We need a folding pocket knife for people who open parcels, cut cord and prepare lunch outdoors, sold through hardware and camping shops at about 50,000 a year. It should open with one finger, at a pull of 5 to 15 N so that it also stays shut in a pocket, and close with the same hand. No spring may drive the blade open, because several of our markets forbid that. I'd like at least 70 mm of blade beyond the handle. Closed, it can be up to 130 mm long, 35 mm wide and 14 mm thick, or 20 mm over whatever hangs it in the pocket, and it can weigh up to 120 g. No finger should be able to reach the edge or the point when it's shut.

People will lean on it. Allow for 100 N on the edge at mid-blade. It also mustn't fold with 100 N on the back of the blade at its point. It has to hang on a pocket hem up to 3 mm thick, with no more than 15 mm showing above the hem. It'll see sweat, rain and fruit juice. If the blade gets loose sideways, the owner should be able to take up the play with an ordinary driver. For looks, think of a classic gentleman's knife: bright metal at the blade end and an ivory-coloured grip.

We have presses, machining, grinding, heat treatment, moulding, laser cutting, welding and assembly benches in house. Suppliers nearby do casting, forging, cold heading, plating, anodising, woodwork and springs, and we buy standard hardware from stock.

# The design

**1. What the loads ask for**

The point ends up 93.8 mm from the pivot. 100 N on its back gives 100 × 93.8 = 9.4 N m, trying to fold the blade. This is the governing case. Mid-blade is 52 mm from the pivot, so 100 N on the edge gives 5.2 N m the other way, against a fixed stop.

**2. A tab at the back opens it**

- A nail nick needs two hands.
- A thumb stud needs bare blade beside the handle, but the closed spine stands out only about 2 mm. The handle would have to be cut away for the stud.
- A tab on the tang stands 7 mm out of the handle's back. The forefinger pulls it toward the butt and throws the blade through 180°. The tab then becomes a finger guard. It makes the closed knife 31.3 mm wide, which the brief allows.

**3. A leaf cut from the handle's own plate locks it**

A back lock would put its bar where the tab comes out. A plain back spring has no positive lock against 9.4 N m. So one steel liner carries a leaf that springs in behind the open tang. The thumb pushes it aside to close.

The leaf bears 5.8 to 7.8 mm from the pivot. At the mean lever of 6.8 mm it carries 9,380 / 6.8 = 1,380 N. Bearing at 4 mm would raise that to 2,350 N. Three choices follow:

- Only the outer part of the leaf's tip is ground to bear.
- The stop pin sits 10.6 mm from the pivot, so the tang's lock corner passes inside it with 0.24 mm to spare.
- The leaf is 62 mm long and 1.5 mm thick, tapering from 8.5 mm wide at the tip to about 4 mm at the root. Compression at the root is 1,380 / (4 × 1.5) = 230 N/mm². Buckling is estimated at 1,680 N, still to be tested.

A 45 mm leaf with the same set would press (62/45)³ = 2.6 times harder and spoil the opening pull.

The lock faces slope at 8°, so the leaf wedges and takes up wear. Friction above tan 8° = 0.14 keeps it from being pushed out, so these faces get no oil. Rain and juice will still reach them, so the lock has to be tested wet and greasy too. Greasy steel can fall to about 0.1, so the slope must first come below 5.7°.

**4. A ball keeps it shut**

A 1.6 mm ball in the leaf drops into a 1.45 mm hole in the tang. The hole lies 0.08 mm beyond the ball, so the ball draws the blade against its stop. The ball stands 0.55 mm proud and seats fully at 0.46 mm, so the leaf cannot land on the blade. With about 8.5 N on the ball, the pull on the tab is estimated at 7 to 12 N.

**5. One pin stops both ends of the swing**

The tab's root meets the 2.5 mm pin when closed, and the heel of the spine meets it when open. Both contacts have a 10.4 mm lever. Cutting puts 100 × 52.3 / 10.4 = 503 N on the pin. Its two 1.98 mm ends see 503 / (2 × 3.08) = 82 N/mm² in shear.

**6. Steel frame, light covers**

The stack is 2.7 cover, 1.5 liner, 3.6 blade space, 1.5 liner and 2.7 cover: 12.0 mm. Zinc covers over the full length would add about 35 g and break the 120 g limit. So zinc bolsters cover only the pivot end, and ivory ABS scales cover the rest. Each scale has a tongue pinched under its bolster, which saves a front screw.

Three frame screws join the liners through a nylon backspacer. Their heads seat on steel, with no ABS scale in that joint.

**7. Blade**

It is 2.6 mm stainless 420 at 52 HRC, ground at 5° a side over about 12.6 mm of its 19 mm width, with an 18° edge bevel a side. It turns on a 4.98 mm barrel between two 0.5 mm bronze washers. A screw in the barrel's far end sets the side play. A flat on the barrel keys it in the plain liner, so one driver is enough.

**8. Clip**

A strip of 0.8 mm stainless 420 is looped near the butt, so the knife hangs low. The loop's inside lies 9 mm from the handle's end. A window in the outer strip lets a driver reach both foot screws. The strip stands 3.0 mm above their heads. If it stood 1.3 mm lower, any hem over 1.7 mm would stop at the screws, with about 21 mm of the knife showing.

**Making it at 50,000 a year**

- *Liners:* progressive dies, 420 sheet. They stay flat apart from the leaf, with slots wider than the sheet is thick. Holes are reamed and tapped soft. After hardening, the lock liner's bore and lock pad are ground.
- *Blade:* blanked, drilled, hardened, then ground on faces, bore, stop seats, ramp and bevels. It needs rounded corners and grinding stock.
- *Bolsters:* zinc die casting, tumbled and satin-chromed; 1.5° draft.
- *Scales and backspacer:* injection moulded, with draft. The scales are gated on the hidden tongue.
- *Barrel:* turned, milled, hardened and ground, with a relief under the head.
- *Pivot screw and stop pin:* cold headed; the pin is then hardened and ground.
- *Washers:* compound die.
- *Clip:* stamped and formed soft, then hardened. Inside bends are at least 1.5 thicknesses.
- *Bought:* the ball and all M2 six-lobe screws, with locking patches.

**Assembly**

1. Press the ball into the leaf.
2. Lay the clip-side scale on the lock liner, put the bolster over its tongue and drive the bolster screw.
3. Screw on the clip, push the barrel through and turn the half over.
4. Add the stop pin, a washer and the backspacer. Lay the blade in open, so the leaf stands behind the tang, then add the second washer.
5. Fit the plain liner and drive the three frame screws.
6. Add the far scale, the far bolster and their screws.
7. Drive the pivot screw with threadlocker until side play has gone. Check detent, lock and point.

**Check against the brief**

- *Blade beyond the handle, 70 mm:* met, 82.9 mm.
- *Closed size:* met. Length 113.9 mm of 130, width 31.3 mm of 35 over tab and spine, thickness 12.6 mm of 14 over the pivot head and 18.2 mm of 20 over the clip.
- *Mass, 120 g:* met, 106 g, or about 111 g with the thicker lock liner called for below.
- *No spring drive:* met. The leaf only holds and locks.
- *Opening pull, 5 to 15 N:* missed at the limits. With hole size and positions at their limits, the estimate runs from 5.5 to 21 N, so some knives would miss it. Final inspection must find them, and those limits must be narrowed until the estimate ends at 15 N.
- *One-hand closing:* to be tested; the leaf should need 9 to 13 N. The thumb starts in the blade's path and must leave it. The blunt tab runs some 50° ahead of the edge, and the test must prove that it meets the thumb first.
- *100 N on the edge:* to be tested; pin shear is low.
- *100 N on the back at the point:* missed. The estimated buckling margin is only 1.2. Fingers depend on it, so the lock liner must grow to 1.8 mm, which resists buckling (1.8 / 1.5)³ = 1.7 times better but also presses 1.7 times harder, so the leaf's set and the opening pull have to be worked out anew. At the same pull, only 0.2 mm of set would be left to press the leaf home behind the tang. The model that follows has neither this liner nor the flatter lock slope nor the narrower detent limits, and must not be released until they are made and the tests are passed.
- *Edge and point out of reach:* met. The edge lies at least 4.6 mm deep in a 3.6 mm slot, and the point about 3.5 mm inside the handle. ISO 13857 asks for 2 mm behind slots up to 4 mm.
- *3 mm hem, 15 mm showing:* not shown for every clip. As drawn, a 3 mm hem just passes over the foot screws and leaves about 9 mm showing, but the 3.0 mm gap allows no error in the bends. The loop must be raised, for which the 20 mm limit has room.
- *Sweat, rain and juice:* to be tested. The steels are stainless and the zinc is plated.
- *Side play taken up with a driver:* to be tested. One size 8 six-lobe driver turns the screw, but the liners must flex a little, because the stop pin's shoulders hold them 3.6 mm apart. The buyer must be asked whether six-lobe counts as ordinary.
- *Looks:* met, with satin-chromed bolsters and ivory scales.

Other trade-offs:

- An error of 0.02 mm at the lock face moves the leaf 0.02 / tan 8° = 0.14 mm, so its seated depth will vary. An error of 0.15 mm would make it miss the ramp, and with a 5.7° slope about 0.1 mm would, so the tolerances that add up there must be summed before release.
- The nylon backspacer has no sleeves and may creep under its screws. The clip screws also clamp on ABS. Both points stay open until steel sleeves, not yet in the model, take the clamping.
- At 52 HRC the blade needs sharpening more often than a harder one. With no notch at its heel, the last of the edge is awkward to hone.

design.py (build123d, millimetres) builds the pieces and their assembly, and ends with product, the parts list, where each made piece names the folder of its shop programs. Its other words: bodies: what moves as one, the first standing still; joins: how the copies of a body hold; joints: a tree, each at 0 in the pose drawn; after: joints that move first; holds_by: the pair that keeps a setting, or hand, or load; stops: copies that meet at the end of a range; order: each copy with the way it comes from, and how far; show: about six seconds of the product at work; limbs: a latch, tab or flap that bends as part of its piece; yearly: how many are made in a year; spec: the ratings, loads, sizes and flows of such a product.

FILE: design.py
"""Flipper pocket knife with a liner lock, closed and lying clip side up."""
from math import cos, degrees, radians, sin, sqrt, tan

from build123d import *


# x runs from the pivot to the butt, y from the handle's centre line to its open side.
# Outlines are lists of corners: (x, y, radius).

# Stack; the covers are the bolsters and the scales
BLADE_T, LINER_T, COVER_T = 2.6, 1.5, 2.7
WASHER_D, WASHER_T = 10, 0.5  # oiled, like the ball's track; the lock faces stay dry
GAP = BLADE_T + 2 * WASHER_T
Z_GAP = COVER_T + LINER_T
Z_BLADE = Z_GAP + GAP / 2
Z_LOCK = Z_GAP + GAP
Z_COVER = Z_LOCK + LINER_T
Z_TOP = Z_COVER + COVER_T
OVER = (180, 0, 0)  # facing the far side

# Handle
NOSE, BUTT = (-16, 0, 16), (110, 0, 6)
FLANK = [(-6, 11.6, 2.5), (70, 9.8, 500), (97, 6.8, 16)]
RIM = 1  # the liners stand out round the covers
SEAM_X, SEAM_R, SEAM_PLAY = 24, 16, 0.15
BOLSTER_BEVEL, SEAM_ROUND, SCALE_ROUND = 1.1, 0.3, 2
DRAFT = 1.5
TONGUE_L, TONGUE_W, TONGUE_T, TONGUE_R = 3, 10, 1.5, 1  # the scale's front lies under the bolster
TONGUE_PLAY, TONGUE_PINCH = 0.05, 0.04  # the bolster guides its sides and presses it on the liner
SPACER_X = 48  # the backspacer fills this part of the handle
SPACER = [(SPACER_X, -12, 0), (105, -12, 0), (105, 9, 0), (96.5, 9, 0), (95, -0.2, 2), (70, -4.1, 60),
          (SPACER_X, -5.3, 1.5)]

# Pivot and stop pin
PIVOT = (0, 1)
HEAD_D, HEAD_DOME, HEAD_SEAT_D = 6.5, 0.7, 6.8
HEAD_RIM, HEAD_SEAT = 0.9, 1
BORE, FIT, PIVOT_CLEAR, SWING = 5, 0.02, 5.2, 180
BARREL_L, FLAT_AT, FLAT_L, KEY_PLAY = 8.5, 2.1, 2, 0.1  # the flat keys the barrel in the plain liner
RELIEF_D, RELIEF_W, CHAMFER = 4.7, 0.7, 0.2
M3, M3_PITCH, TAP_L, DRILL_L, RUN_OUT = 3, 0.5, 5.5, 7, 0.75
PIVOT_SCREW_L, PIVOT_SCREW_H, PIVOT_SCREW_SEAT = 5, 1.4, 1.5  # sets the blade's side play
HEEL_X = 3.2
STOP_D, STOP_Y = 2.5, -10.4  # far out, since the tang's lock face must pass inside it
PIN_HOLE, PIN_FIT, PIN_L = 2, 0.02, 6.3  # the stop pin's ends
STOP_SEAT_D, STOP_SEAT = 4, 0.3  # ground into the heel and the flipper's root
STOP_X = STOP_D / 2 - HEEL_X - STOP_SEAT
STOP = (PIVOT[0] + STOP_X, PIVOT[1] + STOP_Y)
STOP_SEATS = [(side * STOP_X - (STOP_SEAT_D - STOP_D) / 2, side * STOP_Y) for side in (1, -1)]
THROAT_X = STOP_X + STOP_D / 2 - STOP_SEAT

# Lock leaf; depths count from the liner's inner face
SLOT_X, LEAF_TIP = 2.6, 4.7
NOTCH_X, NOTCH_PITCH, NOTCH_DEPTH, NOTCH_R, NOTCHES = 13, 1.5, 0.6, 0.3, 6
SLOT_END, SLOT_W, SLOT_END_W = 69, 1.9, 3.6
LEAF_Y, ROOT_Y = 2.8, 5.6  # long, and narrow at its root, the leaf is a light spring but a stiff strut
LEAF_BEND, LEAF_ROOT = 64, 67  # bent ahead of its root, the leaf doesn't bow into the blade
LEAF_SET = WASHER_T + BLADE_T  # how deep the free leaf's tip would stand
LEAF_LOCK, RAMP = 1.7, 8  # and where it wedges on the tang's ramp, with all play taken up
LEAF_ROOM = 0.3  # under the covers, for the thumb's stroke
PAD_Y, PAD_STEP = 6.8, 0.25  # only the tip's outer part is ground and bears, far from the pivot
LEAF_L = LEAF_ROOT - LEAF_TIP
LEAF_FROM = (LEAF_TIP - SLOT_W / 4, LEAF_Y - SLOT_W / 4)  # in the corner of the slot

# Detent
BALL_D, BALL_HOLE, DRILL_POINT = 1.6, 1.5, 118  # the ball is pressed to the floor of a blind seat
BALL_PROUD, BALL_INSET = 0.55, 2  # it seats fully in the tang's hole before the leaf can touch the blade
DETENT_D, DETENT_LEAD = 1.45, 0.08  # by this lead the ball draws the closed blade against the stop pin
LEAD_IN, LEAD_IN_ANGLE = 0.15, 45  # on the ramp's edge, for the ball to climb on closing
BALL = (LEAF_TIP + BALL_INSET, LEAF_Y + BALL_INSET)
BALL_SUNK = BALL_D / 2 - sqrt((BALL_D / 2) ** 2 - (DETENT_D / 2 - DETENT_LEAD) ** 2)
BALL_Z = BALL_D / 2 - WASHER_T - BALL_SUNK
BALL_FLOOR = BALL_Z + BALL_D / 2 / sin(radians(DRILL_POINT / 2))
BALL_CONE = BALL_HOLE / 2 / tan(radians(DRILL_POINT / 2))
BALL_ARM = Vector(BALL) - Vector(PIVOT)
DETENT = BALL_ARM.rotate(Axis.Z, degrees(DETENT_LEAD / BALL_ARM.length))

# Lock-up; the leaf's turns count from where it stands with the knife shut
LEAF_SHUT = WASHER_T + BALL_SUNK - BALL_PROUD
RIDING = -degrees(BALL_SUNK / (LEAF_L - BALL_INSET))
PRESSED, LOCKED = (degrees((depth - LEAF_SHUT) / LEAF_L) for depth in (-LEAF_ROOM, LEAF_LOCK))
PAD_EDGE, PAD_BEVEL = (LEAF_TIP, PAD_Y - PAD_STEP, -LEAF_SHUT), RAMP - LOCKED  # locked, the pad lies flat on the ramp
LOCK_PLAY = FIT + (FIT + PIN_FIT / 2) * (PIVOT[1] - PAD_Y) / STOP_Y  # the tang gives way by the fits of pivot and stop pin
LOCK_FACE = LEAF_ROOT - sqrt(LEAF_L ** 2 - LEAF_LOCK ** 2) + LOCK_PLAY + (GAP / 2 - LEAF_LOCK) * tan(radians(RAMP))
LEAD_IN_FACE = LOCK_FACE + (BLADE_T / 2 - LEAD_IN) * (tan(radians(LEAD_IN_ANGLE)) - tan(radians(RAMP)))
RAMPS = [(LOCK_FACE, RAMP), (LEAD_IN_FACE, LEAD_IN_ANGLE)]  # how far behind the pivot each cuts the blade's middle plane

# Blade, about the pivot
SPINE = [(39, 12.5, 370), (HEEL_X, 11.6, 1.5)]
TANG = [(HEEL_X, 7.8, 1.5), (-5.1, 7.8, 6.5), (-5.1, -7.7, 0.6), (THROAT_X, -9, 1.5), (THROAT_X, -11.5, 1.2)]
FLIPPER = [(-2.2, -12.4, 0.8), (-0.9, -14.8, 12), (0.7, -19.4, 1.5), (3.6, -19.4, 1.5), (4.2, -13.5, 12), (6, -8, 2)]
POINT = [(76, -4.2, 90), (94, 2.5, 0), (83, 7.2, 60)]
BLADE = SPINE + TANG + FLIPPER + POINT
EDGE, BELLY_R = [(10, -7.6), (76, -4), (100, 4.9)], 90
GRIND_ANGLE, EDGE_ANGLE, EDGE_LAND = 5, 18, 0.4

# Screws
SCREW_D, SCREW_H, SCREW_ROUND, SCREW_SEAT_D = 3.5, 1.2, 0.6, 4.3  # M2 button head with a flat crown
BOLSTER_SCREW = (14.8, -0.6)
FRAME_SCREWS = [(54, -6.9), (76, -5.4), (98, 0)]  # from liner to liner, under the scales, at 0.2 N m
SCALE_SCREW = (84, 0)  # holds the far scale only
M2, M2_PITCH, M2_CLEAR, M2_CLOSE = 2, 0.4, 2.3, 2.1
COVER_SCREW_L, CLIP_SCREW_L, FRAME_SCREW_L, SCREW_SEAT = 3, 5, 7, 1.2
SUNK_D, SUNK_H, SUNK_CLEAR = 3.8, 1.2, 2.4  # ISO 14581 M2 countersunk head, which centres the plain liner
COUNTERSINK_D = M2 + 2 * SUNK_H
TIP_ROOM_D, TIP_ROOM, ROOM_R = 2.6, 1, 0.4  # under the near scale, for the frame screws
SOCKET_6 = 1.75  # ISO 10664 six-lobe socket no. 6, across the lobes
SOCKET_8, SOCKET_DEPTH = 2.4, 0.8  # ISO 10664 no. 8 in the pivot screw

# Clip
CLIP_T = 0.8
CLIP_PATH = [(80.3, 0), (94.6, 0), (94.6, 5.5), (54.9, 3.9), (47.4, 0), (42.4, 0), (38.4, 1.7)]  # middle of the strip: (x, z)
CLIP_BENDS = [1.2, 1.2, 3, 1.2, 4]  # inside radii: twice the loop, the knee, the pad and the lead-in
CLIP_W, CLIP_TAPER = 7.8, 0.7  # at the loop; degrees a side
CLIP_FOOT_R, CLIP_TIP_R = 3.6, 3.1
WINDOW_X, WINDOW_L, WINDOW_W, CLIP_SCREW_PITCH = 86.3, 10.5, 4.8, 4.6
CLIP_SCREWS = [(WINDOW_X + side * CLIP_SCREW_PITCH / 2, 0) for side in (-1, 1)]
LOCK_LINER_SCREWS = [BOLSTER_SCREW, *CLIP_SCREWS, *FRAME_SCREWS]
CLIP_PRELOAD = 4.5  # degrees that the loop is bent further than it sits


def flank(x):
    """Half the liner's width along its straight part."""
    (x0, y0, _), (x1, y1, _) = FLANK[:2]
    return y0 + (y1 - y0) * (x - x0) / (x1 - x0)


def clip_side(x):
    """Half the clip's width."""
    return CLIP_W / 2 - (CLIP_PATH[1][0] - x) * tan(radians(CLIP_TAPER))


LOCK_SLOT = [(SLOT_X, flank(SLOT_X), 0.8), (SLOT_X, LEAF_Y - SLOT_W, 4.2), (SLOT_END, ROOT_Y - SLOT_END_W, 1.7),
             (SLOT_END, ROOT_Y, 1.7), (LEAF_TIP + PAD_STEP, LEAF_Y, 1.8), (LEAF_TIP + PAD_STEP, PAD_Y - 2 * PAD_STEP, 1),
             (LEAF_TIP - PAD_STEP, PAD_Y + 2 * PAD_STEP, 1), (LEAF_TIP - PAD_STEP, flank(LEAF_TIP), 0.6)]  # inner part
THUMB_GRIP = [(x + along, flank(x + along) - deep, NOTCH_R) for x in (NOTCH_X + i * NOTCH_PITCH for i in range(NOTCHES))
              for along, deep in ((-NOTCH_DEPTH, 0), (0, NOTCH_DEPTH), (NOTCH_DEPTH, 0))]
SCALLOP = [(0, flank(0), 2.5), (2.5, 8.5, 3), (19, 8.5, 8), (23, flank(23), 3)]  # bares the leaf to the thumb


def handle(cut=()):
    """The liners' corners, with a cut in the open side."""
    return [NOSE, FLANK[0], *cut, *FLANK[1:], BUTT, *[(x, -y, r) for x, y, r in reversed(FLANK)]]


def outline(corners, inset=0):
    """A face from its corners, each rounded to its radius; a clockwise one may be inset."""
    points, aside, arcs = [Vector(x, y) for x, y, _ in corners], Vector(0, 0, inset), []
    for before, at, after, (_, _, radius) in zip(points[-1:] + points, points, points[1:] + points, corners):
        into, out = (at - before).normalized(), (after - at).normalized()
        leg = radius * tan(radians(into.get_angle(out) / 2))
        arcs.append((at - into * leg + into.cross(aside), at + out * leg + out.cross(aside), into))
    with BuildSketch() as sketch:
        with BuildLine():
            for (start, end, into), (following, _, _) in zip(arcs, arcs[1:] + arcs):
                if start != end:
                    TangentArc(start, end, tangent=into)
                Line(end, following)
        make_face()
    return sketch.sketch


def drafted(sketch, height, angle=DRAFT):
    with BuildPart() as plate:
        extrude(sketch, height, dir=(0, 0, 1))
        draft(plate.faces().filter_by(Plane.XY, reverse=True), Plane.XY, angle)
    return plate.part


def cutting_edge():
    with BuildLine() as edge:
        FilletPolyline(EDGE, radius=BELLY_R)
    return edge.wire()


def make_blade():
    edge, grind, hone = cutting_edge(), tan(radians(GRIND_ANGLE)), tan(radians(EDGE_ANGLE))
    shoulder = EDGE_LAND / 2 / (hone - grind)
    bevel = [(shoulder, shoulder * hone), ((GAP - EDGE_LAND) / 2 / grind, GAP / 2), (-shoulder, GAP / 2)]
    with BuildPart() as blade:
        with BuildSketch():
            add(outline(BLADE))
            Circle(BORE / 2, mode=Mode.SUBTRACT)
            with Locations(DETENT):
                Circle(DETENT_D / 2, mode=Mode.SUBTRACT)
            with Locations(STOP_SEATS):
                Circle(STOP_SEAT_D / 2, mode=Mode.SUBTRACT)
        extrude(amount=BLADE_T / 2, both=True)
        # flat grind and edge bevel on both sides
        with BuildSketch(Plane(edge @ 0, x_dir=(edge % 0).rotate(Axis.Z, 90), z_dir=edge % 0)):
            Polygon((0, 0), *bevel, *[(u, -v) for u, v in reversed(bevel)], align=None)
        sweep(path=edge, mode=Mode.SUBTRACT)
        # the ramp that the leaf wedges on, and the ball's lead-in
        for behind, angle in RAMPS:
            split(bisect_by=Plane((-behind, 0, 0), z_dir=Vector(1, 0, 0).rotate(Axis.Y, angle)))
    return blade.part


def lock_sheet():  # the leaf leans in from its bend
    x, y = LEAF_FROM
    dip = LEAF_SHUT * (LEAF_BEND - x) / (LEAF_BEND - LEAF_TIP)
    with BuildPart() as sheet:
        with BuildSketch():
            Rectangle(2 * BUTT[0], 4 * flank(0))
        extrude(amount=LINER_T)
        for tip, mode in (0, Mode.SUBTRACT), (-dip, Mode.ADD):
            with BuildSketch(Plane.XZ.offset(-y)):
                Polygon((x, tip), (LEAF_BEND, 0), (LEAF_BEND, LINER_T), (x, tip + LINER_T), align=None)
            extrude(amount=-flank(x), mode=mode)
    return sheet.part


def make_lock_liner():
    with BuildPart() as liner:
        add(lock_sheet())
        extrude(outline(handle(LOCK_SLOT + THUMB_GRIP)), GAP, both=True, mode=Mode.INTERSECT)
        for d, places in (BORE, PIVOT), (PIN_HOLE, STOP), (M2, LOCK_LINER_SCREWS):
            with Locations(places):
                Hole(d / 2)
        # the ground pad and the ball's seat
        with Locations(Location(PAD_EDGE, (0, -PAD_BEVEL, 0))):
            Box(2 * PAD_STEP, flank(0), GAP, align=(Align.MAX, Align.MIN, Align.CENTER), mode=Mode.SUBTRACT)
        with BuildSketch(Plane((*BALL, BALL_FLOOR), x_dir=(1, 0, 0), z_dir=(0, 1, 0))):
            Polygon((0, 0), (BALL_HOLE / 2, BALL_CONE), (BALL_HOLE / 2, LINER_T), (0, LINER_T), align=None)
        revolve(axis=Axis(BALL, (0, 0, 1)), mode=Mode.SUBTRACT)
    return liner.part


def d_hole():
    with BuildSketch() as hole:
        Circle(BORE / 2)
        split(bisect_by=Plane.YZ.offset(FLAT_AT + KEY_PLAY), keep=Keep.BOTTOM)
    return hole.sketch


def make_plain_liner():
    with BuildPart() as liner:
        with BuildSketch():
            add(outline(handle(SCALLOP)))
            with Locations(PIVOT):
                add(d_hole(), mode=Mode.SUBTRACT)
        extrude(amount=LINER_T)
        for d, places in (PIN_HOLE, STOP), (M2, [BOLSTER_SCREW, SCALE_SCREW]):
            with Locations(places):
                Hole(d / 2)
        with Locations([Location(at, OVER) for at in FRAME_SCREWS]):
            CounterSinkHole(SUNK_CLEAR / 2, COUNTERSINK_D / 2, counter_sink_angle=90)
    return liner.part


def behind_seam(play, angle):
    """The scale's side of the curved seam."""
    with BuildSketch() as plan, Locations((SEAM_X - play, 0)):
        SlotOverall(BUTT[0], 2 * (SEAM_R + play), align=(Align.MIN, Align.CENTER))
    return drafted(plan.sketch, COVER_T, angle)


def tongue(longer=0, wider=0, lower=0):
    with BuildSketch() as plan, Locations((SEAM_X, 0)):
        RectangleRounded(2 * (TONGUE_L + longer), TONGUE_W + 2 * wider, TONGUE_R)
    return drafted(plan.sketch, TONGUE_T - lower, 2 * DRAFT)


def tongue_room():
    return tongue(SEAM_PLAY, TONGUE_PLAY, TONGUE_PINCH)


def tip_rooms():
    with BuildPart() as rooms, Locations(FRAME_SCREWS):
        Cylinder(TIP_ROOM_D / 2, 2 * TIP_ROOM)
        fillet(rooms.edges().filter_by(GeomType.CIRCLE), ROOM_R)
    return rooms.part


def leaf_room():
    with BuildPart() as room, Locations(LEAF_FROM):
        Box(SLOT_END - LEAF_TIP, flank(0), LEAF_ROOM, align=Align.MIN)
    return room.part


def bolster(cut, seat):
    with BuildPart() as cover:
        add(drafted(outline(handle(cut), RIM), COVER_T))
        chamfer(cover.edges().group_by(Axis.Z)[-1], BOLSTER_BEVEL)
        add(behind_seam(SEAM_PLAY, -DRAFT), mode=Mode.SUBTRACT)
        fillet(cover.edges().sort_by_distance((SEAM_X, 0, COVER_T))[0], SEAM_ROUND)
        add(tongue_room(), mode=Mode.SUBTRACT)
        with Locations((*PIVOT, COVER_T)):
            CounterBoreHole(PIVOT_CLEAR / 2, HEAD_SEAT_D / 2, seat)
        with Locations((*BOLSTER_SCREW, COVER_T)):
            CounterBoreHole(M2_CLEAR / 2, SCREW_SEAT_D / 2, SCREW_SEAT)
    return cover.part


def make_near_bolster():
    with BuildPart() as cover:
        add(bolster((), HEAD_SEAT))
        add(leaf_room(), mode=Mode.SUBTRACT)
    return cover.part


def make_far_bolster():
    return mirror(bolster(SCALLOP, PIVOT_SCREW_SEAT), about=Plane.XZ)


def plain_scale():
    with BuildPart() as cover:
        add(drafted(outline(handle(), RIM), COVER_T))
        add(behind_seam(0, DRAFT), mode=Mode.INTERSECT)
        seam, *rim = cover.edges().group_by(Axis.Z)[-1].sort_by(Axis.X)
        fillet(rim, SCALE_ROUND)
        add(tongue())
    return cover.part


def make_near_scale():
    with BuildPart() as cover:
        add(plain_scale())
        with Locations(CLIP_SCREWS):
            Hole(M2_CLEAR / 2)
        add([tip_rooms(), leaf_room()], mode=Mode.SUBTRACT)
    return cover.part


def make_far_scale():
    with BuildPart() as cover:
        add(plain_scale())
        with Locations((*SCALE_SCREW, COVER_T)):
            CounterBoreHole(M2_CLEAR / 2, SCREW_SEAT_D / 2, SCREW_SEAT)
    return cover.part


def make_backspacer():
    with BuildSketch() as plan:
        add(outline(handle()))
        add(outline(SPACER), mode=Mode.INTERSECT)
    with BuildPart() as spacer:
        add(drafted(plan.sketch, GAP))
        with Locations(FRAME_SCREWS):
            Hole(M2_CLOSE / 2)
    return spacer.part


def make_clip():
    foot, *_, tip = CLIP_PATH
    side = [(x, clip_side(x)) for x in (SEAM_X, BUTT[0])]
    with BuildPart() as clip:
        with BuildLine(Plane.XZ) as path:
            FilletPolyline(CLIP_PATH, radius=[r + CLIP_T / 2 for r in CLIP_BENDS])
        with BuildSketch(Plane.YZ.offset(foot[0])):
            Rectangle(2 * CLIP_W, CLIP_T)
        sweep(path=path.wire())
        with BuildSketch():
            Polygon(*[(x, -y) for x, y in side], *reversed(side), align=None)
        extrude(amount=Z_TOP, both=True, mode=Mode.INTERSECT)
        for (x, z), radius in (foot, CLIP_FOOT_R), (tip, CLIP_TIP_R):
            end = clip.faces().sort_by_distance((x, 0, z))[0]
            fillet(end.edges().sort_by(SortBy.LENGTH)[:2], radius)
        with Locations(CLIP_SCREWS):
            Hole(M2_CLEAR / 2, CLIP_T)
        with BuildSketch(Plane.XY.offset(CLIP_T)), Locations((WINDOW_X, 0)):
            SlotOverall(WINDOW_L, WINDOW_W)
        extrude(amount=Z_TOP, mode=Mode.SUBTRACT)
    return clip.part


def button_head(d, rim, dome):
    """A round head with a spherical top, standing on z = 0."""
    with BuildPart() as head:
        with BuildSketch(Plane.XZ):
            with BuildLine():
                Polyline((0, rim + dome), (0, 0), (d / 2, 0), (d / 2, rim))
                TangentArc((0, rim + dome), (d / 2, rim), tangent=(1, 0))
            make_face()
        revolve(axis=Axis.Z)
    return head.part


def make_pivot_barrel():
    with BuildPart() as barrel:
        add(button_head(HEAD_D, HEAD_RIM, HEAD_DOME))
        for d, start in (RELIEF_D, 0), (BORE - FIT, RELIEF_W):
            with BuildSketch(Plane.XY.offset(-start)):
                Circle(d / 2)
            extrude(amount=start - BARREL_L)
        chamfer(barrel.edges().sort_by(Axis.Z)[0], CHAMFER)
        with Locations((FLAT_AT, 0, -BARREL_L)):
            Box(BORE, BORE, FLAT_L, align=(Align.MIN, Align.CENTER, Align.MIN), mode=Mode.SUBTRACT)
        with Locations((0, 0, -BARREL_L)):
            Hole(M3 / 2, TAP_L)
            Hole((M3 - M3_PITCH) / 2, DRILL_L)
    return barrel.part


def six_lobes(across):
    """A driver socket: lobes and flutes in turn."""
    corners = [(0.57 * across, 0.1 * across), (0.31 * across, 0.17 * across)] * 6
    return outline([(reach * cos(radians(30 * i)), reach * sin(radians(30 * i)), r) for i, (reach, r) in enumerate(corners)])


def socket_screw(head, d, length, socket):
    with BuildPart() as screw:
        add(head)
        with BuildSketch():
            Circle(d / 2)
        extrude(amount=-length)
        chamfer(screw.edges().sort_by(Axis.Z)[0], CHAMFER)
        with BuildSketch(Plane.XY.offset(head.bounding_box().max.Z)):
            add(six_lobes(socket))
        extrude(amount=-SOCKET_DEPTH, mode=Mode.SUBTRACT)
    return screw.part


def make_pivot_screw():
    return socket_screw(button_head(HEAD_D, PIVOT_SCREW_H / 2, PIVOT_SCREW_H / 2), M3, PIVOT_SCREW_L, SOCKET_8)


def make_screw(length):
    with BuildPart() as head:
        with BuildSketch():
            Circle(SCREW_D / 2)
        extrude(amount=SCREW_H)
        fillet(head.edges().sort_by(Axis.Z)[-1], SCREW_ROUND)
    return socket_screw(head.part, M2, length, SOCKET_6)


def make_frame_screw():
    with BuildPart() as head:
        with BuildSketch():
            Circle(SUNK_D / 2)
        extrude(amount=-SUNK_H)
        chamfer(head.edges().sort_by(Axis.Z)[0], (SUNK_D - M2) / 2)
    return socket_screw(head.part, M2, FRAME_SCREW_L, SOCKET_6)


def make_stop_pin():  # its shoulders space the liners
    with BuildPart() as pin:
        Cylinder((PIN_HOLE - PIN_FIT) / 2, PIN_L)
        chamfer(pin.edges().filter_by(GeomType.CIRCLE), CHAMFER)
        Cylinder(STOP_D / 2, GAP)
    return pin.part


def make_washer():
    with BuildPart() as washer:
        with BuildSketch():
            Circle(WASHER_D / 2)
            Circle(PIVOT_CLEAR / 2, mode=Mode.SUBTRACT)
        extrude(amount=WASHER_T)
    return washer.part


def make_detent_ball():
    with BuildPart() as ball:
        Sphere(BALL_D / 2)
    return ball.part

if __name__ == "__main__":
    washer = make_washer()
    cover_screw, clip_screw, frame_screw = make_screw(COVER_SCREW_L), make_screw(CLIP_SCREW_L), make_frame_screw()
    assembly = Compound(children=[
        Location((0, 0, Z_LOCK)) * make_lock_liner(),  # Lock liner-1
        Location((0, 0, COVER_T)) * make_plain_liner(),  # Plain liner-1
        Location((0, 0, Z_GAP)) * make_backspacer(),  # Backspacer-1
        Location((*PIVOT, Z_BLADE)) * make_blade(),  # Blade-1
        *[Location((*PIVOT, z)) * washer for z in (Z_LOCK - WASHER_T, Z_GAP)],  # Washer
        Location((*STOP, Z_BLADE)) * make_stop_pin(),  # Stop pin-1
        Location((*BALL, Z_LOCK + BALL_Z)) * make_detent_ball(),  # Detent ball-1
        Location((0, 0, Z_COVER)) * make_near_bolster(),  # Near bolster-1
        Location((0, 0, COVER_T), OVER) * make_far_bolster(),  # Far bolster-1
        Location((0, 0, Z_COVER)) * make_near_scale(),  # Near scale-1
        Location((0, 0, COVER_T), OVER) * make_far_scale(),  # Far scale-1
        Location((*PIVOT, Z_TOP - HEAD_SEAT)) * make_pivot_barrel(),  # Pivot barrel-1
        Location((*PIVOT, PIVOT_SCREW_SEAT), OVER) * make_pivot_screw(),  # Pivot screw-1
        Location((0, 0, Z_TOP + CLIP_T / 2)) * make_clip(),  # Clip-1
        Location((*BOLSTER_SCREW, Z_TOP - SCREW_SEAT)) * cover_screw,  # Bolster screw-1
        Location((*BOLSTER_SCREW, SCREW_SEAT), OVER) * cover_screw,  # Bolster screw-2
        Location((*SCALE_SCREW, SCREW_SEAT), OVER) * cover_screw,  # Scale screw-1
        *[Location((*at, Z_TOP + CLIP_T)) * clip_screw for at in CLIP_SCREWS],  # Clip screw
        *[Location((*at, COVER_T), OVER) * frame_screw for at in FRAME_SCREWS],  # Frame screw
    ])


def bought_screw(length, head="button head", sunk=0):
    return {"bought": f"six-lobe {head} screw M2x{length}, A2, with locking patch", "material": SCREW_STEEL, "finish": SATIN,
            "threads": [{"male": True, "d": M2, "pitch": M2_PITCH, "from": [0, 0, -sunk], "to": [0, 0, -length]}]}


def made(folder, material, finish, **more):
    return {"folder": folder, "material": material, "finish": finish, **more}


def put(side, *copies):
    return {"put": list(copies), "from": [0, 0, side], "travel": 15}


STEEL, SCREW_STEEL, SATIN, IVORY = "stainless steel 420", "stainless steel 304", "stainless steel", "#efe9dc plastic"
product = {
    "name": "Flipper pocket knife",
    "yearly": 50000,
    "pieces": {
        "Blade": made("blade", STEEL, SATIN),
        "Lock liner": made("lock_liner", STEEL, SATIN),
        "Plain liner": made("plain_liner", STEEL, SATIN),
        "Backspacer": made("backspacer", "PA6-GF30", "black plastic"),
        "Near bolster": made("near_bolster", "zinc", "satin chrome"),
        "Far bolster": made("far_bolster", "zinc", "satin chrome"),
        "Near scale": made("near_scale", "ABS", IVORY),
        "Far scale": made("far_scale", "ABS", IVORY),
        "Clip": made("clip", STEEL, SATIN),
        "Washer": made("washer", "phosphor bronze", "bronze"),
        "Stop pin": made("stop_pin", STEEL, SATIN),
        "Pivot barrel": made("pivot_barrel", STEEL, SATIN, threads=[
            {"male": False, "d": M3, "pitch": M3_PITCH, "from": [0, 0, -BARREL_L], "to": [0, 0, TAP_L - BARREL_L]}]),
        "Pivot screw": made("pivot_screw", SCREW_STEEL, SATIN, threads=[
            {"male": True, "d": M3, "pitch": M3_PITCH, "from": [0, 0, -RUN_OUT], "to": [0, 0, -PIVOT_SCREW_L]}]),
        "Detent ball": {"bought": f"BALL {BALL_D}", "material": STEEL},
        "Bolster screw": bought_screw(COVER_SCREW_L),
        "Scale screw": bought_screw(COVER_SCREW_L),
        "Clip screw": bought_screw(CLIP_SCREW_L),
        "Frame screw": bought_screw(FRAME_SCREW_L, "countersunk", SUNK_H),
    },
    "bodies": {"handle": ["Lock liner-1"], "blade": ["Blade-1"]},
    "joins": [["Detent ball-1", "Lock liner-1", "press"],
              ["Pivot screw-1", "Pivot barrel-1", "glue"]],  # threadlocker, which a driver can undo
    "joints": [{"name": "swing", "type": "hinge", "on": "handle", "moves": "blade", "at": [*PIVOT, Z_BLADE], "axis": [0, 0, 1],
                "range": [0, SWING],
                "after": {"leaf": RIDING},  # on opening, the tang itself lifts the ball and the leaf
                "holds_by": ["leaf", "Blade-1"]}],  # the leaf's tip holds it open, and its ball holds it shut
    "limbs": [{"name": "leaf", "of": "Lock liner-1", "with": ["Detent ball-1"], "after": {"swing": SWING},
               "box": [[*LEAF_FROM, -GAP], [LEAF_ROOT, flank(0), GAP]], "range": [PRESSED, LOCKED],
               "at": [LEAF_ROOT, LEAF_Y, Z_LOCK], "axis": [0, -1, 0]}],  # it bends along its whole length
    "stops": [*[{"joint": "swing", "at": at, "between": ["Blade-1", "Stop pin-1"]} for at in (0, SWING)],
              {"joint": "leaf", "at": PRESSED, "between": ["leaf", "Near bolster-1"]},
              {"joint": "leaf", "at": LOCKED, "between": ["leaf", "Blade-1"]}],
    "order": [{"put": ["Lock liner-1"]}, put(-1, "Detent ball-1"), put(1, "Near scale-1"), put(1, "Near bolster-1"),
              put(1, "Bolster screw-1"), put(1, "Clip-1"), put(1, "Clip screw-1", "Clip screw-2"), put(1, "Pivot barrel-1"),
              put(-1, "Stop pin-1", "Washer-1", "Backspacer-1"),
              put(-1, "Blade-1"),  # it is laid in open, where the leaf stands up behind the tang
              put(-1, "Washer-2"), put(-1, "Plain liner-1"), put(-1, "Frame screw-1", "Frame screw-2", "Frame screw-3"),
              put(-1, "Far scale-1"), put(-1, "Far bolster-1"), put(-1, "Bolster screw-2", "Scale screw-1"), put(-1, "Pivot screw-1")],
    "show": [{"move": {"leaf": RIDING}, "seconds": 0.3},  # the ball rides out of the detent
             {"move": {"swing": SWING}, "seconds": 1.2},
             {"move": {"leaf": LOCKED}, "seconds": 0.3},
             {"move": {"leaf": LOCKED}, "seconds": 1.2},
             {"move": {"leaf": PRESSED}, "seconds": 0.7},  # the thumb frees the lock
             {"move": {"swing": 0, "leaf": RIDING}, "seconds": 2},
             {"move": {"leaf": 0}, "seconds": 0.3}],
    "spec": {"size": [114, 31, 18], "grams": 106,
             "work": [{"drive": "swing", "by": "finger", "out": "swing", "travel": SWING}],
             "loads": [{"joint": "swing", "newtons": 100},
                       {"on": "Clip-1", "newtons": 6, "way": [0, 0, 1], "at": [CLIP_PATH[-3][0], 0, Z_TOP]}]},  # over 3 mm of cloth
}
